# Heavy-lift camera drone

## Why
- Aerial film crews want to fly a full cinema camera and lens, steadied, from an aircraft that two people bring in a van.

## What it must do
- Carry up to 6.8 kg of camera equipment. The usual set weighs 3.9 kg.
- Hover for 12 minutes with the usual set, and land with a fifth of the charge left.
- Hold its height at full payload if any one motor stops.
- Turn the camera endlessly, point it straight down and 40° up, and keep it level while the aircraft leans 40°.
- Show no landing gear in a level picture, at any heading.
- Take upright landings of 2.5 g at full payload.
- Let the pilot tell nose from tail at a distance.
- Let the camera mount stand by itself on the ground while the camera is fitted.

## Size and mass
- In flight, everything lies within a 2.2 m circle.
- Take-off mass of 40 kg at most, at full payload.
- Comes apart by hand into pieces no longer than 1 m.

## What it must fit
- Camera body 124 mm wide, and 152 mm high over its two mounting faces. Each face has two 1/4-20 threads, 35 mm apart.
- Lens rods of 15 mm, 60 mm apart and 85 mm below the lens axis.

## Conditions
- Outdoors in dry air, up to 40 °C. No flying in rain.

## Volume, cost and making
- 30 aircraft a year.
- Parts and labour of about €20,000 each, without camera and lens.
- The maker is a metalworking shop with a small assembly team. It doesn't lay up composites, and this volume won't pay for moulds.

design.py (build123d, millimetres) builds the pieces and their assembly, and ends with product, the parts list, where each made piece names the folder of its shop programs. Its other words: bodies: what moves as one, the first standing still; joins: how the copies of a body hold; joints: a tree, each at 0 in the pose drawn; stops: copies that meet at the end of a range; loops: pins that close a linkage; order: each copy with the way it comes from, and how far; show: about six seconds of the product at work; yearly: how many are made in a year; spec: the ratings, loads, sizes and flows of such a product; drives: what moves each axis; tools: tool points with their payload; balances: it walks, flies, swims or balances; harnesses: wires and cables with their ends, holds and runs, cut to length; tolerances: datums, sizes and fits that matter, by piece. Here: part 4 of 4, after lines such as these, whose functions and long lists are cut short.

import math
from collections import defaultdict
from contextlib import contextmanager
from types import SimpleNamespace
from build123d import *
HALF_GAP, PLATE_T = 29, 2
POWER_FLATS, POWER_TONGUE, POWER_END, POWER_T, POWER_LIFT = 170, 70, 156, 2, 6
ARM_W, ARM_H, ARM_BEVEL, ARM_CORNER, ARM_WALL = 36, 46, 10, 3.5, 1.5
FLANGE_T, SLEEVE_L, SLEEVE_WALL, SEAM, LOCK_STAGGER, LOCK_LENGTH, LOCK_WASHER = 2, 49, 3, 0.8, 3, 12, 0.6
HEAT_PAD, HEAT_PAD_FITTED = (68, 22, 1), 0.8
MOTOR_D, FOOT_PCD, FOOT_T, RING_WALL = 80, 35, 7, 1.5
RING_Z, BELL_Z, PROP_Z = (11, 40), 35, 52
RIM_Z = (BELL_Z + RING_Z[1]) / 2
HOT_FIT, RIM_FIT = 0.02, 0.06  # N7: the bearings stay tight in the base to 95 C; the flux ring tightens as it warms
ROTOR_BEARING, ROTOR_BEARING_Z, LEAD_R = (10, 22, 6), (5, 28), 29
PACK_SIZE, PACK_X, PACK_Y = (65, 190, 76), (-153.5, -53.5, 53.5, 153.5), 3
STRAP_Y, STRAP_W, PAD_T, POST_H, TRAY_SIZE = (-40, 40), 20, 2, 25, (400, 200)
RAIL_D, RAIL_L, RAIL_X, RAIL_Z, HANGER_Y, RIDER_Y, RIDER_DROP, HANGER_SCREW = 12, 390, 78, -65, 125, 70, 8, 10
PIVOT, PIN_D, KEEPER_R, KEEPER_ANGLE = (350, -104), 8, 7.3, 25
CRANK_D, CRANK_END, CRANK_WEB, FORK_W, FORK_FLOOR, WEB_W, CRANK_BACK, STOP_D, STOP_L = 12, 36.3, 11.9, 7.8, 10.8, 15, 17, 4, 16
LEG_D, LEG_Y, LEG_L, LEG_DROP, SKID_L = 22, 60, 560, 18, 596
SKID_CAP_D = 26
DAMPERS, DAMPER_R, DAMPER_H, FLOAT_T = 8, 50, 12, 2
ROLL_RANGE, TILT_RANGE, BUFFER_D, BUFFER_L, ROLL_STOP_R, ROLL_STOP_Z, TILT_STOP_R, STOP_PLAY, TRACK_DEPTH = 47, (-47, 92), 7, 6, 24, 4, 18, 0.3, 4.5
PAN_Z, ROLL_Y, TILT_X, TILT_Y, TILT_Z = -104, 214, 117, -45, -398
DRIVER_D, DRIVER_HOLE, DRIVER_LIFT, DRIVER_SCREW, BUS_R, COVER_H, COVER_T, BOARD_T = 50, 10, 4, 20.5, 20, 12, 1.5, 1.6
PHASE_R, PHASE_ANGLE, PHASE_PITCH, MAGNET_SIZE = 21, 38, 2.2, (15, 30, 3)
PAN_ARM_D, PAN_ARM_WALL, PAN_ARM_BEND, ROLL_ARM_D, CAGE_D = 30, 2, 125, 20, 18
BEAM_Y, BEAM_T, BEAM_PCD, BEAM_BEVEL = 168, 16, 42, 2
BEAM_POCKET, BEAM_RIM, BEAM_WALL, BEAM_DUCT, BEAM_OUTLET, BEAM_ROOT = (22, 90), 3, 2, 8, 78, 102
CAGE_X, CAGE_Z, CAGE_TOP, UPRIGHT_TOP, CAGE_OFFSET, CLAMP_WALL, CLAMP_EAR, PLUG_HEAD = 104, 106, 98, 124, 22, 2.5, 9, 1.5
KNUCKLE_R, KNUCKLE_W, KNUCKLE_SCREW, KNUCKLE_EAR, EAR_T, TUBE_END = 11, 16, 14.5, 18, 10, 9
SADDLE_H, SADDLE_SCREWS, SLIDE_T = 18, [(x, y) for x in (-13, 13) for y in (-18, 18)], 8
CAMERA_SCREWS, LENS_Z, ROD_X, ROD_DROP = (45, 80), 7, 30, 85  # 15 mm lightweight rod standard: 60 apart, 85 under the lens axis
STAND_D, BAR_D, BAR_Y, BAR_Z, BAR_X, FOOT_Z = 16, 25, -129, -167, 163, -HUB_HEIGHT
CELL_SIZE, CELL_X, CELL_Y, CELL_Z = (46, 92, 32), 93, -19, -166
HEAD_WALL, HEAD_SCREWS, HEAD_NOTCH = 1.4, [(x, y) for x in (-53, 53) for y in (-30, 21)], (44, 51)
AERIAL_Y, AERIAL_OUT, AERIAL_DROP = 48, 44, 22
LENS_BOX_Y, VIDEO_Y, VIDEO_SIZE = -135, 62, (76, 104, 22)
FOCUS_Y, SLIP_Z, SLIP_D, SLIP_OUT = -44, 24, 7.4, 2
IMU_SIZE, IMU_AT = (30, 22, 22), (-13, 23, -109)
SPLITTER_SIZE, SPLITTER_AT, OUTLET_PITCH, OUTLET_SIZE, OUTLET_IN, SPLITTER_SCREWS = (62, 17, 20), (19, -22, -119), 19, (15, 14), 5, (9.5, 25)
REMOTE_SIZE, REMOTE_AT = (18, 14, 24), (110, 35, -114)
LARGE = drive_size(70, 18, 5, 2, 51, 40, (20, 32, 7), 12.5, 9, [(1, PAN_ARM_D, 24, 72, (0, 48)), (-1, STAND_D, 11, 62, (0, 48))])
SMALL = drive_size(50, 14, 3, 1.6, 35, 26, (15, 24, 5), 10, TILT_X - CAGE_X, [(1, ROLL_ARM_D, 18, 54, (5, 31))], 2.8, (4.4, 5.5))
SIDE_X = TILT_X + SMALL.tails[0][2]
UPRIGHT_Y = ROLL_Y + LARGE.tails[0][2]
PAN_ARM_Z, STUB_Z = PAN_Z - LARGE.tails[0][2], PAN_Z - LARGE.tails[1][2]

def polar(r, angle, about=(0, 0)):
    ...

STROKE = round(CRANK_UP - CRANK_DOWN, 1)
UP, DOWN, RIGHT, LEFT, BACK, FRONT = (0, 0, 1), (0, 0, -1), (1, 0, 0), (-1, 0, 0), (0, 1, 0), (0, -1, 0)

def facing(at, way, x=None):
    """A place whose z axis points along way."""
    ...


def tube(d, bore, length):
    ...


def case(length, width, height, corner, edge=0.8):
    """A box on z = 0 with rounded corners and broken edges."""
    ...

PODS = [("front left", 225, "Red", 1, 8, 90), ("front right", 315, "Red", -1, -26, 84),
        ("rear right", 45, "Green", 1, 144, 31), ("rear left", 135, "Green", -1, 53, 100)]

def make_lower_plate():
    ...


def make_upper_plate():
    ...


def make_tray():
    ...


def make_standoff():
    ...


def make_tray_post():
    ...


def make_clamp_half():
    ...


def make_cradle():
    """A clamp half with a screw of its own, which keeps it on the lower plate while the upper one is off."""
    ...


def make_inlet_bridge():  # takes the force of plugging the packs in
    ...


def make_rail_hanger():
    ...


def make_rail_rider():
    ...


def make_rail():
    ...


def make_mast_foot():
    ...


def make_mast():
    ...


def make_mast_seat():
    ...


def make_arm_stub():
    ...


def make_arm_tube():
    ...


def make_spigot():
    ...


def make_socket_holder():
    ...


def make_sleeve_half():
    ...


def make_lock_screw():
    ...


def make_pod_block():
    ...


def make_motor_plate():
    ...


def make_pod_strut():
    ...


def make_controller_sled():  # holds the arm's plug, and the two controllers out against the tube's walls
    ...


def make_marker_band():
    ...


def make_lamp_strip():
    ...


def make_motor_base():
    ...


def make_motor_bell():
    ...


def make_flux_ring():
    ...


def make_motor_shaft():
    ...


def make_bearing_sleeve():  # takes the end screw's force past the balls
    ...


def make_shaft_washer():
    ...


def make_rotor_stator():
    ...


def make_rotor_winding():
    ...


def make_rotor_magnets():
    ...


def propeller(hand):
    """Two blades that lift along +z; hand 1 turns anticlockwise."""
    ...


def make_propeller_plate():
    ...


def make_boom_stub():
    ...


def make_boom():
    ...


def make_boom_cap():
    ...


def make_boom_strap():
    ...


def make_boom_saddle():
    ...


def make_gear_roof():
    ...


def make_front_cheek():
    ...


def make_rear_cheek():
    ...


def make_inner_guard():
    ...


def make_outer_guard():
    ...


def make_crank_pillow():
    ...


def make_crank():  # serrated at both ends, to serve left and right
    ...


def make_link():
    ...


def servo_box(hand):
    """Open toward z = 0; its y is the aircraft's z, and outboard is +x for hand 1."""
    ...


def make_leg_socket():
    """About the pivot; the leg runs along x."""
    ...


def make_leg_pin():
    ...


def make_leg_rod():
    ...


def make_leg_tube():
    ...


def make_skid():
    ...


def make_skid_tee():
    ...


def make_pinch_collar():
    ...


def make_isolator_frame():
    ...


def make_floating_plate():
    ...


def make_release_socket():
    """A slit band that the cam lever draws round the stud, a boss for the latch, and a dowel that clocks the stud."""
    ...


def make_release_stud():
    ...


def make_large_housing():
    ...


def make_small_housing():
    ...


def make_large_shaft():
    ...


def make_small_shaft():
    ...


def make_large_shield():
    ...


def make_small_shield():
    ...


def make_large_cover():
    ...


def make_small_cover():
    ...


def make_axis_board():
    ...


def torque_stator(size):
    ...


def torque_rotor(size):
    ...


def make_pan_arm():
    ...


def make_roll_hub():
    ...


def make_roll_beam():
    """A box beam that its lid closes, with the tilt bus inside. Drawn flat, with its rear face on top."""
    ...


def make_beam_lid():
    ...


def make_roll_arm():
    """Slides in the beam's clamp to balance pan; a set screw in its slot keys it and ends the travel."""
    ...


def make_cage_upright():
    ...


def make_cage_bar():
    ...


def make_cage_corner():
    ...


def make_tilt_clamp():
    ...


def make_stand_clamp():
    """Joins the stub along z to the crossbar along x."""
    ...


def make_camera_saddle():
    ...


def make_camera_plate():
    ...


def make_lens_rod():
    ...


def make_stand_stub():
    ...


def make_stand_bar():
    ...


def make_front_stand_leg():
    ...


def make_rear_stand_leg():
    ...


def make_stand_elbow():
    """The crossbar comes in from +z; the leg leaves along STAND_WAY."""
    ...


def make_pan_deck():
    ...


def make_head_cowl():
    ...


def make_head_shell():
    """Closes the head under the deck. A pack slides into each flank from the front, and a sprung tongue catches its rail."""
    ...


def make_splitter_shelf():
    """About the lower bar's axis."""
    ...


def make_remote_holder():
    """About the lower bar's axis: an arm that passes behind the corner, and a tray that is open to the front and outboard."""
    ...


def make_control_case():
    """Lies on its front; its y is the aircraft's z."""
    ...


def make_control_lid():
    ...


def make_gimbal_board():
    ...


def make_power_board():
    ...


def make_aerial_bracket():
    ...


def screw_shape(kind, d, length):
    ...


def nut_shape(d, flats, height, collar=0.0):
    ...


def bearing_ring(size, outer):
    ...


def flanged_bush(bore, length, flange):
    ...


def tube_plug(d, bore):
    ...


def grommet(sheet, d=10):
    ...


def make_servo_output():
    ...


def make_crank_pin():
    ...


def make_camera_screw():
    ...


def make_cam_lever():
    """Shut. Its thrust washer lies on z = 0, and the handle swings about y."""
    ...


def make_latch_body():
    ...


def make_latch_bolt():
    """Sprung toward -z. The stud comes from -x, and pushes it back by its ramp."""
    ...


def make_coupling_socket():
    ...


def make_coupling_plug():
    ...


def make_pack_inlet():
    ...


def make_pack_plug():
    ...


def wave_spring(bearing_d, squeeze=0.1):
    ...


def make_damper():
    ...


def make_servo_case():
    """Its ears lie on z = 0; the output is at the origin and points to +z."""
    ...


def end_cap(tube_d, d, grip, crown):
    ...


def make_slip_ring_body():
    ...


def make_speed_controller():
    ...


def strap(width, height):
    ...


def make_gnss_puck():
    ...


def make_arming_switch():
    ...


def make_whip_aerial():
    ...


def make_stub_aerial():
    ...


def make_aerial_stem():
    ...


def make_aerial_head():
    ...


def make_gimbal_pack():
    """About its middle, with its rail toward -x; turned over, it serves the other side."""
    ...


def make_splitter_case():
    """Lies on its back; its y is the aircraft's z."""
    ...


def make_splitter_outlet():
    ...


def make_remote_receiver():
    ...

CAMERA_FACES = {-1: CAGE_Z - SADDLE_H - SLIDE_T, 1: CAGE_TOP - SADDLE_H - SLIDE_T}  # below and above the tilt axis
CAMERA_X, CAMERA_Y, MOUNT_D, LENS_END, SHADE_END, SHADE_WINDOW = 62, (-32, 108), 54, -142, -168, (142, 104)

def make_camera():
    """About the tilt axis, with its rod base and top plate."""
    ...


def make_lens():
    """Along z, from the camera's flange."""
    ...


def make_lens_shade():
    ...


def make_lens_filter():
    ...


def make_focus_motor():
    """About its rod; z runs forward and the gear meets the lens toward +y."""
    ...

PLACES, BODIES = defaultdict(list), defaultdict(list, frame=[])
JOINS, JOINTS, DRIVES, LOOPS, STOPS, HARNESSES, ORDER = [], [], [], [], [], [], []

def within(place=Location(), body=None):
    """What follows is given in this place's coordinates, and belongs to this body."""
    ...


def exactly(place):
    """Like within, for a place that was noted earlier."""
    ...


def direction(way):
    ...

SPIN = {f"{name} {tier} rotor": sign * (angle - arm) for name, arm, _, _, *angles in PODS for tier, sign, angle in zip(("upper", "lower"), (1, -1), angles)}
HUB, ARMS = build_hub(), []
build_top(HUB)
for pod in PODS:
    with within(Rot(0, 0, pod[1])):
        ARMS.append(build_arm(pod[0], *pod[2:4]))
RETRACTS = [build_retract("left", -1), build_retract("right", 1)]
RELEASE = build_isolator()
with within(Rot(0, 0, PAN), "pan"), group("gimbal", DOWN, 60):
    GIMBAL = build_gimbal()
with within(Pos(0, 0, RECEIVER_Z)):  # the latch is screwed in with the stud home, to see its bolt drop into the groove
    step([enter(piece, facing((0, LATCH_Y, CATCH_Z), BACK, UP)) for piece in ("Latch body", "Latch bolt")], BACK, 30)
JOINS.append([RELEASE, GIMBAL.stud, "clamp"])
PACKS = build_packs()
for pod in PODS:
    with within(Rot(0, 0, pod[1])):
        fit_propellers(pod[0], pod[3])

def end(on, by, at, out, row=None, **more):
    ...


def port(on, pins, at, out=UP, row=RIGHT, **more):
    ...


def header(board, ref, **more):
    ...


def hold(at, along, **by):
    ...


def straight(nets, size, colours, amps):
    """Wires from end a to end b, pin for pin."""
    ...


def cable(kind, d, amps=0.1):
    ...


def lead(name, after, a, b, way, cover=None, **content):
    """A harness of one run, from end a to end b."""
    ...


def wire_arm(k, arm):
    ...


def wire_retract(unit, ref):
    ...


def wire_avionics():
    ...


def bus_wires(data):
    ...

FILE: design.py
def wire_gimbal(gimbal):
    cage, last = gimbal.cage, "@stand"
    bus = bus_wires("TX>RX")
    for unit in (gimbal.pan, gimbal.roll, *gimbal.tilts.values()):
        with exactly(unit.place):
            size = unit.size
            lead(unit.name + " phases", unit.board, end(unit.stator, "lead", (*polar(size.lead_r, PHASE_ANGLE), size.shield_z - 1), UP, (*polar(1, PHASE_ANGLE + 90), 0), pitch=PHASE_PITCH),
                 {"board": unit.board, "ref": "J3", "out": direction(DOWN)}, [19 if size is LARGE else 13], "sleeve", wires=straight("U V W", "AWG28 silicone", "red yellow blue", 1))
    with exactly(gimbal.place):
        notch_x, notch_y = HEAD_NOTCH
        for k, (side, pack) in enumerate(zip((-1, 1), gimbal.packs), 1):
            lead(f"Gimbal pack {k}", last, end(pack, "XT30", (side * (CELL_X - 14), CELL_Y + CELL_SIZE[1] / 2, CELL_Z), BACK, UP, after=pack, keyed="either fits"), header(gimbal.board, f"J{k}"),
                 [170, (side * 66, 64, -165), (side * (notch_x + 3), notch_y - 4, -164), (side * 40, 22, -174), (side * 30, 4, -185), (side * 11, 12, -186)],
                 wires=straight(f"GND PACK{k}", "AWG20 silicone", "black red", 4))
        lead("Slip ring", "@gimbal control", end(gimbal.ring[1], "lead", (0, 0, PAN_Z - LARGE.length - COVER_H - SLIP_OUT), DOWN, RIGHT, pitch=1), header(gimbal.board, "J4"),
             [55, (-2, 12, -180)], wires=COMMANDS)
        lead("Pan bus", "@gimbal control", header(gimbal.board, "J3"), header(gimbal.pan.board, "J1"), [65, (17, 10, -186)], wires=bus)
        r, bend = PAN_ARM_D / 2 + 2.1, lambda angle: polar(PAN_ARM_BEND, angle, (UPRIGHT_Y - PAN_ARM_BEND, PAN_ARM_Z - PAN_ARM_BEND))
        lead("Roll bus", last, header(gimbal.pan.board, "J2"), header(gimbal.roll.board, "J1"),
             [175, (-32, -8, -185), (-47, 4, -176), (-43, 34, -161), (3 - notch_x, notch_y + 4, -158), (-30, 84, -145), "top", 102, (-r, *bend(68)), "bend", 139, (-r, *bend(20)), "side",
              170, (-10, 258, -335), (14, 302, -375)], "braid", wires=bus,
             holds={"top": hold((-r, *bend(90)), BACK, tie=gimbal.arm), "bend": hold((-r, *bend(45)), (0, 1, -1), tie=gimbal.arm), "side": hold((-r, UPRIGHT_Y, -290), DOWN, tie=gimbal.arm)})
    with exactly(gimbal.roll_place):
        mouth, face, duct = ROLL_Y + LARGE.length + COVER_H, BEAM_Y - BEAM_T, BEAM_Y - BEAM_T / 2
        lead("Tilt bus", last, header(gimbal.roll.board, "J2"), header(gimbal.tilts[1].board, "J1", fitted_in_place=True),
             [365, (-11, mouth + 26, 0), (0, mouth, 0), (0, BEAM_Y + 6, 0), (14, duct - 2, 0), (BEAM_OUTLET - 14, duct + 3, 0), (BEAM_OUTLET, face + 1, 0), (BEAM_OUTLET + 14, face - 14, 3),
              (SIDE_X - 8, face - 30, 13), "arm", 162, (SIDE_X + 8, 30, 22), (SIDE_X + 50, -22, 30)], "sleeve", wires=bus,
             holds={"arm": hold((SIDE_X, 84, ROLL_ARM_D / 2 + 2), FRONT, tie=gimbal.arms[1])})
    with exactly(cage.place):
        mouth, video_x, under = TILT_X + SMALL.length + COVER_H, CAMERA_X + VIDEO_SIZE[2] / 2, LENS_Z - 62
        inner_mouth, (imu_x, imu_y, imu_z) = CAGE_X - KNUCKLE_R, IMU_AT
        for side, unit in gimbal.tilts.items():
            at = lambda x, y, z: (side * x, y, z)
            lead(unit.name + " to camera IMU", last, header(unit.board, "J2" if side > 0 else "J1"),
                 end(cage.imu, "Nano-Fit 4", (imu_x + side * IMU_SIZE[0] / 2, imu_y, imu_z), at(1, 0, 0), UP, keyed="by length", fitted_in_place=True),
                 [210, at(mouth + 25, 0, -11), at(mouth, 0, -1.5), at(inner_mouth, 0, -1.5), at(inner_mouth - 13, -8, -18), "upright", 132 if side > 0 else 105, at(80, -8, -90), at(66, 18, -92), at(52, imu_y + 2, -104)], "sleeve",
                 holds={"upright": hold(at(CAGE_X - CAGE_D / 2 - 2, -CAGE_OFFSET, -66), DOWN, tie=cage.uprights[side])},
                 wires=bus if side > 0 else bus_wires("RX>TX"))
            way = [82, (58, 34, 98), (48, 20, 99)] if side > 0 else [110, (60, 56, 100), "plate", 76]
            plate = {} if side > 0 else {"plate": hold((0, 26.5, CAGE_TOP - SADDLE_H + 0.7), LEFT, by="tape", on=cage.plates[1])}
            lead(unit.name + " aerial", last, end(cage.video, "SMA", (video_x, VIDEO_Y - 12 - side * 14, LENS_Z + VIDEO_SIZE[1] / 2), UP, keyed="either fits", fitted_in_place=True),
                 end(gimbal.aerials[side], "lead", at(SIDE_X + AERIAL_OUT, AERIAL_Y - TILT_Y, 9 - AERIAL_DROP), UP),
                 way + ["bar", 330, at(84, 8, 80), at(74, 0, 22), at(inner_mouth, 0, 2), at(mouth, 0, 2), at(mouth + 24, 22, 6), at(mouth + 18, 72, 16)], cables=cable("coax", 1.13),
                 holds={"bar": hold(at(68, CAGE_D / 2 + 0.7, CAGE_TOP), at(1, 0, 0), tie=cage.bars[1]), **plate})
        lead("Video", last, end(cage.video, "BNC", (video_x, 45, LENS_Z - VIDEO_SIZE[1] / 2), DOWN), end(cage.camera, "BNC", (-45, 70, under), DOWN),
             [190, (58, 46, -108), (0, 42, -128), (-42, 20, -124), "bar", 180, (-98, 26, -128), (-80, 52, -152), (-50, 68, -122)], "blue sleeve", cables=cable("coax", 2.5),
             holds={"bar": hold((-68, *polar(CAGE_D / 2 + 1.7, -45, (0, -CAGE_Z))), LEFT, tie=cage.bars[0])})
        supply = straight("CAMERA_12V CAMERA_GND", "AWG26 silicone", "red black", 0.6)
        lead("Video supply", last, port(cage.camera, 2, (51, CAMERA_Y[1], 30), BACK, UP), port(cage.video, 2, (video_x, VIDEO_Y + VIDEO_SIZE[0] / 2, 30), BACK, UP), [45, (62, 124, 30)], wires=supply)
        lead("Splitter supply", last, end(cage.splitter, "lead", (SPLITTER_AT[0] + 26, SPLITTER_AT[1] - 4, SPLITTER_AT[2] + SPLITTER_SIZE[2] / 2), UP, BACK, pitch=1.5),
             end(cage.camera, "Nano-Fit 2", (50, -16, under), DOWN, BACK), [72, (62, -32, -88)], wires=straight("CAMERA_12V CAMERA_GND", "AWG22 silicone", "red black", 3))
        lead("Remote", last, end(cage.remote, "lead", (*REMOTE_AT[:2], REMOTE_AT[2] + REMOTE_SIZE[2] / 2), UP), port(cage.camera, 4, (50, 22, under), DOWN, BACK),
             [90, (96, 32, -82), (66, 26, -80)], "grey sleeve", cables=cable("4x0.08 cable", 3))
        with within(facing((-ROD_X, FOCUS_Y, LENS_Z - ROD_DROP), FRONT, (ROD_DROP, 0, -ROD_X))):
            inlet = port(cage.focus, 2, (-10.45, 4, 8), (-10, -1, 0), UP)
        lead("Focus supply", last, port(cage.camera, 2, (-50, -16, under), DOWN, BACK), inlet, [60, (-58, -32, -76)], wires=supply)
        lead("Focus", last, port(cage.lens_box, 6, (-19, LENS_BOX_Y + 10, CAGE_TOP - 8), LEFT, BACK), end(cage.focus, "lead", (-32.3, FOCUS_Y - 28, -45.4), (-ROD_DROP, 0, ROD_X)),
             [218, (-66, -120, 76), (-84, -108, 10), (-66, -84, -34)], "beige sleeve", cables=cable("6x0.08 cable", 3, 0.5))


GIMBAL_PLUG, COMMANDS = (0, -72, -38), straight("COMMAND STATUS GND", "AWG28 PTFE", "yellow green black", 0.01)
for k, arm in enumerate(ARMS):
    with within(Rot(0, 0, PODS[k][1])):
        wire_arm(k, arm)
for unit, ref in zip(RETRACTS, ("J5", "J6")):
    wire_retract(unit, ref)
wire_avionics()
wire_gimbal(GIMBAL)


def copies(piece, shape):
    return [place * shape for place in PLACES[piece]]


if __name__ == "__main__":
    assembly = Compound(children=[
        *copies("Lower plate", make_lower_plate()),  # Lower plate
        *copies("Upper plate", make_upper_plate()),  # Upper plate
        *copies("Tray", make_tray()),  # Tray
        *copies("Pod strut", make_pod_strut()),  # Pod strut
        *copies("Isolator frame", make_isolator_frame()),  # Isolator frame
        *copies("Floating plate", make_floating_plate()),  # Floating plate
        *copies("Pan deck", make_pan_deck()),  # Pan deck
        *copies("Inner guard", make_inner_guard()),  # Inner guard
        *copies("Outer guard", make_outer_guard()),  # Outer guard
        *copies("Beam lid", make_beam_lid()),  # Beam lid
        *copies("Mast", make_mast()),  # Mast
        *copies("Arm stub", make_arm_stub()),  # Arm stub
        *copies("Arm tube", make_arm_tube()),  # Arm tube
        *copies("Boom stub", make_boom_stub()),  # Boom stub
        *copies("Boom", make_boom()),  # Boom
        *copies("Rail", make_rail()),  # Rail
        *copies("Leg tube", make_leg_tube()),  # Leg tube
        *copies("Skid", make_skid()),  # Skid
        *copies("Pan arm", make_pan_arm()),  # Pan arm
        *copies("Roll arm", make_roll_arm()),  # Roll arm
        *copies("Cage upright", make_cage_upright()),  # Cage upright
        *copies("Cage bar", make_cage_bar()),  # Cage bar
        *copies("Lens rod", make_lens_rod()),  # Lens rod
        *copies("Stand stub", make_stand_stub()),  # Stand stub
        *copies("Stand bar", make_stand_bar()),  # Stand bar
        *copies("Front stand leg", make_front_stand_leg()),  # Front stand leg
        *copies("Rear stand leg", make_rear_stand_leg()),  # Rear stand leg
        *copies("Clamp half", make_clamp_half()),  # Clamp half
        *copies("Cradle", make_cradle()),  # Cradle
        *copies("Spigot", make_spigot()),  # Spigot
        *copies("Sleeve half", make_sleeve_half()),  # Sleeve half
        *copies("Pod block", make_pod_block()),  # Pod block
        *copies("Motor plate", make_motor_plate()),  # Motor plate
        *copies("Rail hanger", make_rail_hanger()),  # Rail hanger
        *copies("Lock screw", make_lock_screw()),  # Lock screw
        *copies("Standoff", make_standoff()),  # Standoff
        *copies("Tray post", make_tray_post()),  # Tray post
        *copies("Mast foot", make_mast_foot()),  # Mast foot
        *copies("Mast seat", make_mast_seat()),  # Mast seat
        *copies("Pinch collar", make_pinch_collar()),  # Pinch collar
        *copies("Boom saddle", make_boom_saddle()),  # Boom saddle
        *copies("Boom strap", make_boom_strap()),  # Boom strap
        *copies("Rail rider", make_rail_rider()),  # Rail rider
        *copies("Motor base", make_motor_base()),  # Motor base
        *copies("Motor bell", make_motor_bell()),  # Motor bell
        *copies("Propeller plate", make_propeller_plate()),  # Propeller plate
        *copies("Gear roof", make_gear_roof()),  # Gear roof
        *copies("Front cheek", make_front_cheek()),  # Front cheek
        *copies("Rear cheek", make_rear_cheek()),  # Rear cheek
        *copies("Crank pillow", make_crank_pillow()),  # Crank pillow
        *copies("Leg socket", make_leg_socket()),  # Leg socket
        *copies("Skid tee", make_skid_tee()),  # Skid tee
        *copies("Release socket", make_release_socket()),  # Release socket
        *copies("Large housing", make_large_housing()),  # Large housing
        *copies("Small housing", make_small_housing()),  # Small housing
        *copies("Large shield", make_large_shield()),  # Large shield
        *copies("Small shield", make_small_shield()),  # Small shield
        *copies("Roll hub", make_roll_hub()),  # Roll hub
        *copies("Roll beam", make_roll_beam()),  # Roll beam
        *copies("Cage corner", make_cage_corner()),  # Cage corner
        *copies("Tilt clamp", make_tilt_clamp()),  # Tilt clamp
        *copies("Stand clamp", make_stand_clamp()),  # Stand clamp
        *copies("Camera saddle", make_camera_saddle()),  # Camera saddle
        *copies("Camera plate", make_camera_plate()),  # Camera plate
        *copies("Stand elbow", make_stand_elbow()),  # Stand elbow
        *copies("Bearing sleeve", make_bearing_sleeve()),  # Bearing sleeve
        *copies("Crank", make_crank()),  # Crank
        *copies("Link", make_link()),  # Link
        *copies("Release stud", make_release_stud()),  # Release stud
        *copies("Large shaft", make_large_shaft()),  # Large shaft
        *copies("Small shaft", make_small_shaft()),  # Small shaft
        *copies("Flux ring", make_flux_ring()),  # Flux ring
        *copies("Motor shaft", make_motor_shaft()),  # Motor shaft
        *copies("Shaft washer", make_shaft_washer()),  # Shaft washer
        *copies("Leg pin", make_leg_pin()),  # Leg pin
        *copies("Leg rod", make_leg_rod()),  # Leg rod
        *copies("Controller sled", make_controller_sled()),  # Controller sled
        *copies("Boom cap", make_boom_cap()),  # Boom cap
        *copies("Socket holder", make_socket_holder()),  # Socket holder
        *copies("Inlet bridge", make_inlet_bridge()),  # Inlet bridge
        *copies("Servo box", servo_box(1)),  # Servo box
        *copies("Mirrored servo box", servo_box(-1)),  # Mirrored servo box
        *copies("Large cover", make_large_cover()),  # Large cover
        *copies("Small cover", make_small_cover()),  # Small cover
        *copies("Control case", make_control_case()),  # Control case
        *copies("Control lid", make_control_lid()),  # Control lid
        *copies("Head shell", make_head_shell()),  # Head shell
        *copies("Head cowl", make_head_cowl()),  # Head cowl
        *copies("Splitter shelf", make_splitter_shelf()),  # Splitter shelf
        *copies("Remote holder", make_remote_holder()),  # Remote holder
        *copies("Aerial bracket", make_aerial_bracket()),  # Aerial bracket
        *copies("Red band", make_marker_band()),  # Red band
        *copies("Green band", make_marker_band()),  # Green band
        *copies("Red lamp strip", make_lamp_strip()),  # Red lamp strip
        *copies("Green lamp strip", make_lamp_strip()),  # Green lamp strip
        *copies("Gimbal board", make_gimbal_board()),  # Gimbal board
        *copies("Power board", make_power_board()),  # Power board
        *copies("Axis board", make_axis_board()),  # Axis board
        *copies("Rotor stator", make_rotor_stator()),  # Rotor stator
        *copies("Rotor winding", make_rotor_winding()),  # Rotor winding
        *copies("Rotor magnets", make_rotor_magnets()),  # Rotor magnets
        *copies("Anticlockwise propeller", propeller(1)),  # Anticlockwise propeller
        *copies("Clockwise propeller", propeller(-1)),  # Clockwise propeller
        *copies("Bearing 6900 outer ring", bearing_ring(ROTOR_BEARING, True)),  # Bearing 6900 outer ring
        *copies("Bearing 6900 inner ring", bearing_ring(ROTOR_BEARING, False)),  # Bearing 6900 inner ring
        *copies("Bearing 6804 outer ring", bearing_ring(LARGE.bearing, True)),  # Bearing 6804 outer ring
        *copies("Bearing 6804 inner ring", bearing_ring(LARGE.bearing, False)),  # Bearing 6804 inner ring
        *copies("Bearing 6802 outer ring", bearing_ring(SMALL.bearing, True)),  # Bearing 6802 outer ring
        *copies("Bearing 6802 inner ring", bearing_ring(SMALL.bearing, False)),  # Bearing 6802 inner ring
        *copies("Speed controller", make_speed_controller()),  # Speed controller
        *copies("Heat pad", case(*HEAT_PAD, 1, 0.3)),  # Heat pad
        *copies("Coupling socket", make_coupling_socket()),  # Coupling socket
        *copies("Coupling plug", make_coupling_plug()),  # Coupling plug
        *copies("Pack inlet", make_pack_inlet()),  # Pack inlet
        *copies("Pack plug", make_pack_plug()),  # Pack plug
        *copies("Flight pack", case(*PACK_SIZE, 5, 2)),  # Flight pack
        *copies("Pack pad", case(50, 25, PAD_T, 3, 0.3)),  # Pack pad
        *copies("Flight pack strap", strap(PACK_SIZE[0], PACK_SIZE[2] + PAD_T + PLATE_T)),  # Flight pack strap
        *copies("Gimbal pack", make_gimbal_pack()),  # Gimbal pack
        *copies("Flight controller", case(64, 42, 20, 4)),  # Flight controller
        *copies("Inertial unit", case(26, 34, 20, 3)),  # Inertial unit
        *copies("Command receiver", case(30, 22, 12, 2)),  # Command receiver
        *copies("Telemetry radio", case(30, 22, 12, 2)),  # Telemetry radio
        *copies("Status lamp", case(29, 9, 29, 2, 1.5)),  # Status lamp
        *copies("GNSS puck", make_gnss_puck()),  # GNSS puck
        *copies("Whip aerial", make_whip_aerial()),  # Whip aerial
        *copies("Stub aerial", make_stub_aerial()),  # Stub aerial
        *copies("Aerial stem", make_aerial_stem()),  # Aerial stem
        *copies("Aerial head", make_aerial_head()),  # Aerial head
        *copies("SMA nut", nut_shape(6.35, 8, 2)),  # SMA nut
        *copies("Arming switch", make_arming_switch()),  # Arming switch
        *copies("Switch nut", nut_shape(6, 8, 2)),  # Switch nut
        *copies("Servo case", make_servo_case()),  # Servo case
        *copies("Servo output", make_servo_output()),  # Servo output
        *copies("Crank bush", flanged_bush(CRANK_D, 9, 20)),  # Crank bush
        *copies("Pivot bush", flanged_bush(PIN_D, 7.5, 15)),  # Pivot bush
        *copies("Stop pin", tube(STOP_D, 0, STOP_L)),  # Stop pin
        *copies("Short stop pin", tube(STOP_D, 0, 2 * BUFFER_L)),  # Short stop pin
        *copies("Stop buffer", tube(BUFFER_D, STOP_D - 0.2, BUFFER_L)),  # Stop buffer
        *copies("Crank pin", make_crank_pin()),  # Crank pin
        *copies("Skid cap", end_cap(LEG_D, SKID_CAP_D, 16, 8)),  # Skid cap
        *copies("Rail cap", end_cap(RAIL_D, 15, 10, 2)),  # Rail cap
        *copies("Cage plug", tube_plug(CAGE_D, CAGE_D - 2)),  # Cage plug
        *copies("Roll arm plug", tube_plug(ROLL_ARM_D, ROLL_ARM_D - 3)),  # Roll arm plug
        *copies("Stand foot", tube_plug(STAND_D, STAND_D - 2)),  # Stand foot
        *copies("Stub plug", tube_plug(STAND_D, STAND_D - 4)),  # Stub plug
        *copies("Small grommet", grommet(ARM_WALL)),  # Small grommet
        *copies("Plate grommet", grommet(PLATE_T)),  # Plate grommet
        *copies("Large grommet", grommet(PLATE_T, 20)),  # Large grommet
        *copies("Damper", make_damper()),  # Damper
        *copies("Cam lever", make_cam_lever()),  # Cam lever
        *copies("Latch body", make_latch_body()),  # Latch body
        *copies("Latch bolt", make_latch_bolt()),  # Latch bolt
        *copies("Large stator", torque_stator(LARGE)),  # Large stator
        *copies("Large rotor", torque_rotor(LARGE)),  # Large rotor
        *copies("Small stator", torque_stator(SMALL)),  # Small stator
        *copies("Small rotor", torque_rotor(SMALL)),  # Small rotor
        *copies("Encoder magnet", tube(MAGNET_SIZE[1], MAGNET_SIZE[0], MAGNET_SIZE[2])),  # Encoder magnet
        *copies("Large wave spring", wave_spring(LARGE.bearing[1])),  # Large wave spring
        *copies("Small wave spring", wave_spring(SMALL.bearing[1])),  # Small wave spring
        *copies("Slip ring body", make_slip_ring_body()),  # Slip ring body
        *copies("Slip ring rotor", tube(SLIP_D, 0, LARGE.length + COVER_H + SLIP_OUT - SLIP_Z - 10)),  # Slip ring rotor
        *copies("Camera", make_camera()),  # Camera
        *copies("Lens", make_lens()),  # Lens
        *copies("Lens shade", make_lens_shade()),  # Lens shade
        *copies("Lens filter", make_lens_filter()),  # Lens filter
        *copies("Focus motor", make_focus_motor()),  # Focus motor
        *copies("Lens controller", case(38, 52, 18, 3)),  # Lens controller
        *copies("Camera IMU", case(IMU_SIZE[0], IMU_SIZE[2], IMU_SIZE[1], 2)),  # Camera IMU
        *copies("Splitter case", make_splitter_case()),  # Splitter case
        *copies("Splitter outlet", make_splitter_outlet()),  # Splitter outlet
        *copies("Remote receiver", make_remote_receiver()),  # Remote receiver
        *copies("Video transmitter", case(*VIDEO_SIZE, 5, 2)),  # Video transmitter
        *copies("Camera screw", make_camera_screw()),  # Camera screw
        *copies("Safety washer", tube(9, 5.3, LOCK_WASHER)),  # Safety washer
        *copies("Spacer 4", tube(5, 2.7, DRIVER_LIFT)),  # Spacer 4
        *copies("Spacer 6", tube(7, 3.2, POWER_LIFT)),  # Spacer 6
        *copies("Lock nut M3", nut_shape(3, 5.5, 2.4, 1.6)),  # Lock nut M3
        *copies("Lock nut M4", nut_shape(4, 7, 3.2, 1.8)),  # Lock nut M4
        *copies("Button screw M3x6", screw_shape("ISO7380", 3, 6)),  # Button screw M3x6
        *copies("Button screw M3x8", screw_shape("ISO7380", 3, 8)),  # Button screw M3x8
        *copies("Button screw M3x16", screw_shape("ISO7380", 3, 16)),  # Button screw M3x16
        *copies("Button screw M4x6", screw_shape("ISO7380", 4, 6)),  # Button screw M4x6
        *copies("Button screw M4x8", screw_shape("ISO7380", 4, 8)),  # Button screw M4x8
        *copies("Button screw M4x20", screw_shape("ISO7380", 4, 20)),  # Button screw M4x20
        *copies("Cap screw M2.5x16", screw_shape("ISO4762", 2.5, 16)),  # Cap screw M2.5x16
        *copies("Cap screw M3x5", screw_shape("ISO4762", 3, 5)),  # Cap screw M3x5
        *copies("Cap screw M3x10", screw_shape("ISO4762", 3, 10)),  # Cap screw M3x10
        *copies("Cap screw M3x14", screw_shape("ISO4762", 3, 14)),  # Cap screw M3x14
        *copies("Cap screw M3x45", screw_shape("ISO4762", 3, 45)),  # Cap screw M3x45
        *copies("Cap screw M4x12", screw_shape("ISO4762", 4, 12)),  # Cap screw M4x12
        *copies("Cap screw M4x16", screw_shape("ISO4762", 4, 16)),  # Cap screw M4x16
        *copies("Cap screw M4x20", screw_shape("ISO4762", 4, 20)),  # Cap screw M4x20
        *copies("Cap screw M4x25", screw_shape("ISO4762", 4, 25)),  # Cap screw M4x25
        *copies("Cap screw M4x45", screw_shape("ISO4762", 4, 45)),  # Cap screw M4x45
        *copies("Cap screw M4x70", screw_shape("ISO4762", 4, 70)),  # Cap screw M4x70
        *copies("Cap screw M4x80", screw_shape("ISO4762", 4, 80)),  # Cap screw M4x80
        *copies("Set screw M3x5", screw_shape("ISO4026", 3, 5)),  # Set screw M3x5
        *copies("Set screw M4x16", screw_shape("ISO4026", 4, 16)),  # Set screw M4x16
        *copies("Set screw M4x10", screw_shape("ISO4026", 4, 10)),  # Set screw M4x10
        *copies("Tapping screw 2.2x16", screw_shape("TAPPING", 2.2, 16)),  # Tapping screw 2.2x16
        *copies("Tapping screw 2.9x9.5", screw_shape("TAPPING", 2.9, 9.5)),  # Tapping screw 2.9x9.5
    ])


# ======== Product
def made(folder, material, finish, **more):
    return {"folder": folder, "material": material, "finish": finish, **more}


def bought(name, material, finish, grams, **more):
    return {"bought": name, "material": material, "finish": finish, "grams": grams, **more}


def thread(male, d, pitch, start, end):
    return {"male": male, "d": d, "pitch": pitch, "from": list(start), "to": list(end)}

def flight(*moves):
    return [{"move": {**{rotor: 1080 * (k + 1) for rotor in SPIN}, **move}, "seconds": 1.3, "steady": True} for k, move in enumerate(moves)]


AL_6061, AL_7075 = "aluminium 6061-T6", "aluminium 7075-T6"
CARBON, BLACK, SILVER, RED, NYLON, GREY = "#33353c anodised", "#1f2229 anodised", "aluminium", "#c8283c anodised", "#23262d plastic", "#7d8492 plastic"
OUTRUNNER = "frameless outrunner motor set 7215, 24 slots, 28 poles, 170 rpm/V, 50 V, 80 A"
MOTOR_BEARING = "deep-groove ball bearing 6900-2Z/C3, 10 x 22 x 6, shielded on both sides"
LARGE_MOTOR = "frameless torque motor 70 x 18, bore 40, 1.25 N m rated, 2.5 peak, 24 V gimbal winding"
SMALL_MOTOR = "frameless torque motor 50 x 14, bore 26, 0.42 N m rated, 1.2 peak, 24 V gimbal winding"
SERVO = "retract servo 12 V, 5 N m stall, 2 N m rated, steel gears 1:400, 270 degrees, 3 A stalled, potentiometer, current cut-off, 25-tooth spline"
LATCH, MATTE_BOX = "spring latch M10 with pull knob, keyed 5 mm bolt with a ramp", "clamp-on matte box with 4 x 5.65 inch filter, 95 mm clamp"
SLIP_RING, MUSHROOM = "capsule slip ring 12.4 mm, 6 ways, 2 A", "mushroom aerial 5 GHz with SMA bulkhead"
SPLITTER = "three-way accessory splitter 12 V 3 A, two-pin push-pull sockets, with its lead"
GEAR_DOWN, GEAR_UP = ({f"{side} crank": angle for side in ("left", "right")} for angle in (STROKE, 0))

product = {
    "name": "Heavy-lift coaxial X8 camera drone",
    "yearly": 30,
    "pieces": {
        "Lower plate": made("lower_plate", AL_7075, CARBON),
        "Upper plate": made("upper_plate", AL_7075, CARBON),
        "Tray": made("tray", AL_7075, CARBON),
        "Pod strut": made("pod_strut", AL_7075, CARBON),
        "Isolator frame": made("isolator_frame", AL_7075, CARBON),
        "Floating plate": made("floating_plate", AL_7075, CARBON),
        "Pan deck": made("pan_deck", AL_7075, CARBON),
        "Inner guard": made("inner_guard", AL_7075, BLACK),
        "Outer guard": made("outer_guard", AL_7075, BLACK),
        "Beam lid": made("beam_lid", AL_7075, BLACK),
        "Mast": made("mast", AL_7075, CARBON),
        "Arm stub": made("arm_stub", AL_6061, CARBON),
        "Arm tube": made("arm_tube", AL_6061, CARBON),
        "Boom stub": made("boom_stub", AL_6061, CARBON),
        "Boom": made("boom", AL_6061, CARBON),
        "Rail": made("rail", AL_6061, CARBON),
        "Leg tube": made("leg_tube", AL_6061, CARBON),
        "Skid": made("skid", AL_6061, CARBON),
        "Pan arm": made("pan_arm", "aluminium 6061-T4", CARBON),  # bends as sold; 52 MPa at 2.5 g, and it yields at 110
        "Roll arm": made("roll_arm", AL_6061, CARBON),
        "Cage upright": made("cage_upright", AL_6061, CARBON),
        "Cage bar": made("cage_bar", AL_6061, CARBON),
        "Lens rod": made("lens_rod", AL_6061, CARBON),
        "Stand stub": made("stand_stub", AL_6061, CARBON),
        "Stand bar": made("stand_bar", AL_6061, CARBON),
        "Front stand leg": made("front_stand_leg", AL_6061, CARBON),
        "Rear stand leg": made("rear_stand_leg", AL_6061, CARBON),
        "Clamp half": made("clamp_half", AL_6061, SILVER),
        "Cradle": made("cradle", AL_6061, SILVER),
        "Spigot": made("spigot", AL_6061, SILVER),
        "Sleeve half": made("sleeve_half", AL_6061, SILVER),
        "Pod block": made("pod_block", AL_6061, SILVER),
        "Motor plate": made("motor_plate", AL_6061, SILVER),
        "Rail hanger": made("rail_hanger", AL_6061, SILVER),
        "Lock screw": made("lock_screw", AL_7075, RED, threads=[thread(True, 5, 0.8, (0, 0, -1.6), (0, 0, -LOCK_LENGTH))]),
        "Standoff": made("standoff", AL_6061, RED),
        "Tray post": made("tray_post", AL_6061, RED),
        "Mast foot": made("mast_foot", AL_6061, RED),
        "Mast seat": made("mast_seat", AL_6061, RED),
        "Pinch collar": made("pinch_collar", AL_6061, RED),
        "Boom saddle": made("boom_saddle", AL_6061, BLACK),
        "Boom strap": made("boom_strap", AL_6061, BLACK),
        "Rail rider": made("rail_rider", AL_6061, BLACK),
        "Motor base": made("motor_base", AL_6061, BLACK),
        "Motor bell": made("motor_bell", AL_6061, BLACK),
        "Propeller plate": made("propeller_plate", AL_6061, BLACK),
        "Gear roof": made("gear_roof", AL_6061, BLACK),
        "Front cheek": made("front_cheek", AL_6061, BLACK),
        "Rear cheek": made("rear_cheek", AL_6061, BLACK),
        "Crank pillow": made("crank_pillow", AL_6061, BLACK),
        "Leg socket": made("leg_socket", AL_6061, BLACK),
        "Skid tee": made("skid_tee", AL_6061, BLACK),
        "Release socket": made("release_socket", AL_6061, BLACK),
        "Large housing": made("large_housing", AL_6061, BLACK),
        "Small housing": made("small_housing", AL_6061, BLACK),
        "Large shield": made("large_shield", AL_6061, BLACK),
        "Small shield": made("small_shield", AL_6061, BLACK),
        "Roll hub": made("roll_hub", AL_6061, BLACK),
        "Roll beam": made("roll_beam", AL_6061, BLACK),
        "Cage corner": made("cage_corner", AL_6061, BLACK),
        "Tilt clamp": made("tilt_clamp", AL_6061, BLACK),
        "Stand clamp": made("stand_clamp", AL_6061, BLACK),
        "Camera saddle": made("camera_saddle", AL_6061, BLACK),
        "Camera plate": made("camera_plate", AL_6061, BLACK),
        "Stand elbow": made("stand_elbow", AL_6061, BLACK),
        "Bearing sleeve": made("bearing_sleeve", AL_7075, BLACK),
        "Crank": made("crank", AL_7075, BLACK),
        "Link": made("link", AL_7075, BLACK),
        "Release stud": made("release_stud", AL_7075, BLACK),
        "Large shaft": made("large_shaft", AL_7075, BLACK),
        "Small shaft": made("small_shaft", AL_7075, BLACK),
        "Flux ring": made("flux_ring", "mild steel S235", "#23262d paint"),
        "Motor shaft": made("motor_shaft", "stainless steel 420", "stainless steel"),
        "Shaft washer": made("shaft_washer", "stainless steel 420", "stainless steel"),
        "Leg pin": made("leg_pin", "stainless steel 420", "stainless steel"),
        "Leg rod": made("leg_rod", "alloy steel 42CrMo4", "blackened steel"),
        "Controller sled": made("controller_sled", "PA12", NYLON),
        "Boom cap": made("boom_cap", "PA12", NYLON),
        "Socket holder": made("socket_holder", "PA12", NYLON),
        "Inlet bridge": made("inlet_bridge", "PA12", NYLON),
        "Servo box": made("servo_box", "PA12", NYLON),
        "Mirrored servo box": made("mirrored_servo_box", "PA12", NYLON),
        "Large cover": made("large_cover", "PA12", NYLON),
        "Small cover": made("small_cover", "PA12", NYLON),
        "Control case": made("control_case", "PA12", NYLON),
        "Control lid": made("control_lid", "PA12", NYLON),
        "Head shell": made("head_shell", "PA12", NYLON),
        "Head cowl": made("head_cowl", "PA12", NYLON),
        "Splitter shelf": made("splitter_shelf", "PA12", GREY),
        "Remote holder": made("remote_holder", "PA12", GREY),
        "Aerial bracket": made("aerial_bracket", "PA12", NYLON),
        "Red band": made("marker_band", "PA12", "#f0402c plastic"),
        "Green band": made("marker_band", "PA12", "#6fe07a plastic"),
        "Red lamp strip": made("red_lamp_strip", "FR4", "black plastic"),
        "Green lamp strip": made("green_lamp_strip", "FR4", "black plastic"),
        "Gimbal board": made("gimbal_board", "FR4", "black plastic"),
        "Power board": made("power_board", "FR4", "green plastic"),
        "Axis board": made("axis_board", "FR4", "green plastic"),
        "Rotor stator": bought(OUTRUNNER, "laminated silicon steel", "steel", 190),
        "Rotor winding": bought(OUTRUNNER, "copper", "copper", 95),
        "Rotor magnets": bought(OUTRUNNER, "neodymium", "nickel", 50),
        "Anticlockwise propeller": bought("carbon propeller 21.5 x 7.3 inch, CCW", "carbon fibre", "#38373a plastic", 58),
        "Clockwise propeller": bought("carbon propeller 21.5 x 7.3 inch, CW", "carbon fibre", "#38373a plastic", 58),
        "Bearing 6900 outer ring": bought(MOTOR_BEARING, "bearing steel 100Cr6, hardened", "steel", 6.5),
        "Bearing 6900 inner ring": bought(MOTOR_BEARING, "bearing steel 100Cr6, hardened", "steel", 3),
        "Bearing 6804 outer ring": {"bought": "BEARING 6804"},
        "Bearing 6804 inner ring": {"bought": "BEARING 6804"},
        "Bearing 6802 outer ring": {"bought": "BEARING 6802"},
        "Bearing 6802 inner ring": {"bought": "BEARING 6802"},
        "Speed controller": bought("brushless speed controller 12S 50 V 80 A, finned case", "aluminium", BLACK, 55),
        "Heat pad": bought("self-adhesive thermal pad 68 x 22 x 1, 3 W/mK, with a slip film on its outer face", "silicone", "grey rubber", 4),
        "Coupling socket": bought("blind-mate socket, floating contacts 4 x 70 A (6 mm) and 6 x 5 A, 100 V, solder cups", "PA6 and gilded brass", NYLON, 25),
        "Coupling plug": bought("blind-mate plug, pins 4 x 70 A (6 mm) and 6 x 5 A, 100 V, solder cups", "PA6 and gilded brass", NYLON, 25),
        "Pack inlet": bought("keyed anti-spark panel inlet QS8, male, recessed 8 mm contacts, 110 A, 300 A peak, 500 V", "PA6 and gilded copper", NYLON, 22),
        "Pack plug": bought("keyed anti-spark plug QS8, female, shrouded 8 mm contacts, 110 A, 300 A peak, 500 V", "PA6 and gilded copper", NYLON, 22),
        "Flight pack": bought("high-density lithium polymer battery pack 6S 22.2 V 20 Ah 12C, with silicone leads, thermistor and a protection board for balancing and charging", "lithium polymer cells", "#2c2f37 plastic", 1950),
        "Pack pad": bought("self-adhesive hook-and-loop pad 50 x 25, both halves", "fabric", "black", 1),
        "Flight pack strap": bought("hook-and-loop strap 20 x 350", "fabric", "black", 7, flexible=True),
        "Gimbal pack": bought("lithium polymer battery pack 6S 22.2 V 1.5 Ah, slide-on hard case, with protection board, thermistor and keyed XT30 plug", "lithium polymer cells", "#30363d plastic", 230),
        "Flight controller": bought("flight controller 5 V 5 W with two supply inputs, inertial unit and barometer, on damping pad", "aluminium", BLACK, 66),
        "Inertial unit": bought("redundant inertial unit, CAN, on damping pad", "aluminium", BLACK, 40),
        "Command receiver": bought("command receiver 2.4 GHz, 5 V", "ABS", NYLON, 12),
        "Telemetry radio": bought("telemetry radio 868 MHz, 5 V", "ABS", NYLON, 15),
        "Status lamp": bought("status lamp module 5 V", "PC", "white plastic", 13),
        "GNSS puck": bought("GNSS receiver with compass, 60 mm puck, CAN", "ASA", "white plastic", 45),
        "Whip aerial": bought("whip aerial with SMA bulkhead", "brass in plastic", NYLON, 18, threads=[thread(True, 6.35, 0.706, (0, 0, 0), (0, 0, 9))]),
        "Stub aerial": bought("stub aerial 868 MHz with SMA bulkhead", "brass in plastic", "#4a5062 plastic", 18, threads=[thread(True, 6.35, 0.706, (0, 0, 0), (0, 0, 9))]),
        "Aerial stem": bought(MUSHROOM, "semi-rigid coax", "#b8506c plastic", 9, threads=[thread(True, 6.35, 0.706, (0, 0, 0), (0, 0, 9))]),
        "Aerial head": bought(MUSHROOM, "ASA", "#9a97a2 plastic", 8),
        "SMA nut": bought("SMA panel nut 1/4-36", "brass", "brass", 0.4, threads=[thread(False, 6.35, 0.706, (0, 0, 0), (0, 0, 2))]),
        "Arming switch": bought("locking toggle switch 30 V 3 A, M6 bush", "brass and plastic", "chrome", 6, threads=[thread(True, 6, 0.75, (0, 0, -PLATE_T), (0, 0, 5))]),
        "Switch nut": bought("panel nut M6 x 0.75", "brass", "nickel", 0.5, threads=[thread(False, 6, 0.75, (0, 0, 0), (0, 0, 2))]),
        "Servo case": bought(SERVO, "aluminium", BLACK, 80),
        "Servo output": bought(SERVO, "steel", "steel", 3),
        "Crank bush": bought("flanged plain bush 12 x 14 x 9, flange 20, wrapped bronze with PTFE", "bronze", "bronze", 4.4),
        "Pivot bush": bought("flanged plain bush 8 x 10 x 7.5, flange 15, wrapped bronze with PTFE", "bronze", "bronze", 2.6),
        "Stop pin": {"bought": "ISO2338 4x16"},
        "Short stop pin": {"bought": "ISO2338 4x12"},
        "Stop buffer": bought("rubber sleeve 7 x 3.8 x 6, 80 Shore A", "rubber NBR", "black rubber", 0.2),
        "Crank pin": bought("hardened dowel pin 8 m6 x 22", "bearing steel 100Cr6, hardened", "steel", 8.6),
        "Skid cap": bought("domed push-on end cap 26 for 22 mm tube", "rubber EPDM", "black rubber", 7),
        "Rail cap": bought("push-on end cap for 12 mm tube", "rubber EPDM", "black rubber", 1.2),
        "Cage plug": bought("end plug for tube 18 x 1", "LDPE", "black plastic", 0.9),
        "Roll arm plug": bought("end plug for tube 20 x 1.5", "LDPE", "black plastic", 1),
        "Stand foot": bought("end plug for tube 16 x 1", "LDPE", "black plastic", 0.8),
        "Stub plug": bought("end plug for tube 16 x 2", "LDPE", "black plastic", 0.7),
        "Small grommet": bought("rubber grommet 10 x 7 x 1.5", "rubber", "black rubber", 0.4),
        "Plate grommet": bought("rubber grommet 10 x 7 x 2", "rubber", "black rubber", 0.4),
        "Large grommet": bought("rubber grommet 20 x 17 x 2", "rubber", "black rubber", 1),
        "Damper": bought("vibration damper 15 x 12, two tapped M4 inserts", "silicone on steel inserts", "black rubber", 5, threads=[thread(False, 4, 0.7, (0, 0, a), (0, 0, b)) for a, b in ((0, 4.6), (DAMPER_H, DAMPER_H - 4.6))]),
        "Cam lever": bought("eccentric cam lever 44, M5 x 16, with thrust washer", "zinc", "black paint", 24, threads=[thread(True, 5, 0.8, (0, 0, 0), (0, 0, -16))]),
        "Latch body": bought(LATCH, "stainless steel", "stainless steel", 9, threads=[thread(True, 10, 1.5, (0, 0, 0), (0, 0, -11))]),
        "Latch bolt": bought(LATCH, "stainless steel, hardened, with a plastic knob", "black plastic", 8),
        "Large stator": bought(LARGE_MOTOR, "laminated silicon steel and copper", "copper", 270),
        "Large rotor": bought(LARGE_MOTOR, "steel ring with neodymium magnets", "nickel", 112),
        "Small stator": bought(SMALL_MOTOR, "laminated silicon steel and copper", "copper", 112),
        "Small rotor": bought(SMALL_MOTOR, "steel ring with neodymium magnets", "nickel", 49),
        "Encoder magnet": bought("encoder ring magnet 30 x 15 x 3, diametral", "neodymium", "nickel", 12),
        "Large wave spring": bought("wave spring washer for a 32 mm bearing seat, 0.4 thick, 1.8 high free, 43 N at 0.7", "spring steel", "steel", 0.6, flexible=True),
        "Small wave spring": bought("wave spring washer for a 24 mm bearing seat, 0.4 thick, 1.15 high free, 48 N at 0.7", "spring steel", "steel", 0.4, flexible=True),
        "Slip ring body": bought(SLIP_RING, "PBT", NYLON, 5),
        "Slip ring rotor": bought(SLIP_RING, "PBT", NYLON, 3),
        "Camera": bought("cinema camera with battery and 15 mm rod clamp", "magnesium", "#292c33 paint", 2600, threads=[thread(False, 6.35, 1.27, (0, y, side * z), (0, y, side * (z - 9))) for y in CAMERA_SCREWS for side, z in CAMERA_FACES.items()]
                         + [thread(False, MOUNT_D, 1, (0, CAMERA_Y[0], LENS_Z), (0, CAMERA_Y[0] + 10, LENS_Z))]),
        "Lens": bought("cinema prime lens, 95 mm front", "aluminium and glass", "#3c4654 paint", 800, threads=[thread(True, MOUNT_D, 1, (0, 0, 0), (0, 0, -8))]),
        "Lens shade": bought(MATTE_BOX, "carbon fibre", "#343b46 plastic", 115),
        "Lens filter": bought(MATTE_BOX, "optical resin", "clear", 35),
        "Focus motor": bought("focus motor 12 V with 15 mm rod clamp", "aluminium", BLACK, 90),
        "Lens controller": bought("wireless lens controller 12 V", "aluminium", BLACK, 45),
        "Camera IMU": bought("gimbal inertial unit, 25 V bus, two sockets", "aluminium", "#8d8d96 anodised", 18),
        "Splitter case": bought(SPLITTER, "ABS with brass inserts", NYLON, 24,
                                threads=[thread(False, 3, 0.5, *[(x, y - SPLITTER_SIZE[2] / 2, SPLITTER_SIZE[1] / 2) for y in (0, 5)]) for x in SPLITTER_SCREWS]),
        "Splitter outlet": bought(SPLITTER, "nickel-plated brass", "nickel", 5),
        "Remote receiver": bought("camera remote receiver 2.4 GHz, 12 V, inner aerial, M3 foot", "aluminium", RED, 12, threads=[thread(False, 3, 0.5, (0, 0, 0), (0, 0, 5))]),
        "Video transmitter": bought("SDI video transmitter 5 GHz, 12 V 6 W", "aluminium", "#2b3848 paint", 190),
        "Camera screw": bought("camera screw 1/4-20 x 14", "stainless steel", "stainless steel", 6, threads=[thread(True, 6.35, 1.27, (0, 0, 0), (0, 0, -14))]),
        "Safety washer": bought("serrated safety washer M5, 5.3 x 9 x 0.6", "stainless steel", "stainless steel", 0.2),
        "Spacer 4": bought("nylon spacer sleeve M2.5 x 4", "PA6", "white plastic", 0.1),
        "Spacer 6": bought("nylon spacer sleeve M3 x 6", "PA6", "white plastic", 0.2),
        "Lock nut M3": {"bought": "ISO10511 M3"},
        "Lock nut M4": {"bought": "ISO10511 M4"},
        "Button screw M3x6": {"bought": "ISO7380 M3x6", "finish": "stainless steel"},
        "Button screw M3x8": {"bought": "ISO7380 M3x8", "finish": "stainless steel"},
        "Button screw M3x16": {"bought": "ISO7380 M3x16", "finish": "stainless steel"},
        "Button screw M4x6": {"bought": "ISO7380 M4x6", "finish": "stainless steel"},
        "Button screw M4x8": {"bought": "ISO7380 M4x8", "finish": "stainless steel"},
        "Button screw M4x20": {"bought": "ISO7380 M4x20", "finish": "stainless steel"},
        "Cap screw M2.5x16": {"bought": "ISO4762 M2.5x16", "finish": "stainless steel"},
        "Cap screw M3x5": {"bought": "ISO4762 M3x5", "finish": "stainless steel"},
        "Cap screw M3x10": {"bought": "ISO4762 M3x10", "finish": "stainless steel"},
        "Cap screw M3x14": {"bought": "ISO4762 M3x14", "finish": "stainless steel"},
        "Cap screw M3x45": {"bought": "ISO4762 M3x45", "finish": "stainless steel"},
        "Cap screw M4x12": {"bought": "ISO4762 M4x12", "finish": "stainless steel"},
        "Cap screw M4x16": {"bought": "ISO4762 M4x16", "finish": "stainless steel"},
        "Cap screw M4x20": {"bought": "ISO4762 M4x20", "finish": "stainless steel"},
        "Cap screw M4x25": {"bought": "ISO4762 M4x25", "finish": "stainless steel"},
        "Cap screw M4x45": {"bought": "ISO4762 M4x45", "finish": "stainless steel"},
        "Cap screw M4x70": {"bought": "ISO4762 M4x70", "finish": "stainless steel"},
        "Cap screw M4x80": {"bought": "ISO4762 M4x80", "finish": "stainless steel"},
        "Set screw M3x5": {"bought": "ISO4026 M3x5", "finish": "stainless steel"},
        "Set screw M4x16": {"bought": "ISO4026 M4x16", "finish": "stainless steel"},
        "Set screw M4x10": {"bought": "ISO4026 M4x10", "finish": "stainless steel"},
        "Tapping screw 2.2x16": {"bought": "TAPPING 2.2x16", "finish": "stainless steel"},
        "Tapping screw 2.9x9.5": {"bought": "TAPPING 2.9x9.5", "finish": "stainless steel"},
    },
    "tolerances": {  # this press fit carries the motor's torque
        "Flux ring": {"features": [{"at": [MOTOR_D / 2 - RING_WALL, 0, RIM_Z - RING_Z[0]], "size": "JS6"}]},
        "Motor bell": {"features": [{"at": [MOTOR_D / 2 - RING_WALL + RIM_FIT / 2, 0, RIM_Z], "size": "js6"}]},
    },
    "bodies": dict(BODIES),
    "joins": JOINS,
    "joints": JOINTS,
    "loops": LOOPS,
    "stops": STOPS,
    "drives": DRIVES,
    "tools": [{"on": GIMBAL.cage.camera, "at": GIMBAL.eye, "payload_kg": 2.9}],  # with the 3.9 kg camera set that is drawn, the gimbal's rated 6.8
    "balances": True,
    "harnesses": HARNESSES,
    "order": ORDER,
    "show": flight(GEAR_DOWN, GEAR_UP, {"pan": 80, "roll": 25, "tilt": 75}, {"pan": -60, "roll": -22, "tilt": -25}, {"pan": 0, "roll": 0, "tilt": 0}),
    "spec": {
        "grams": 31000,
        "volts": 44.4,
        "watts": 5500,  # in hover at that mass, 4500 rpm
        "run_hours": 0.2,
        "loads": [{"on": ARMS[0].motors[0].plate, "newtons": 400, "way": list(UP)}],  # 2.9 times a pod's top thrust; in flight the other pods balance it
    },
}
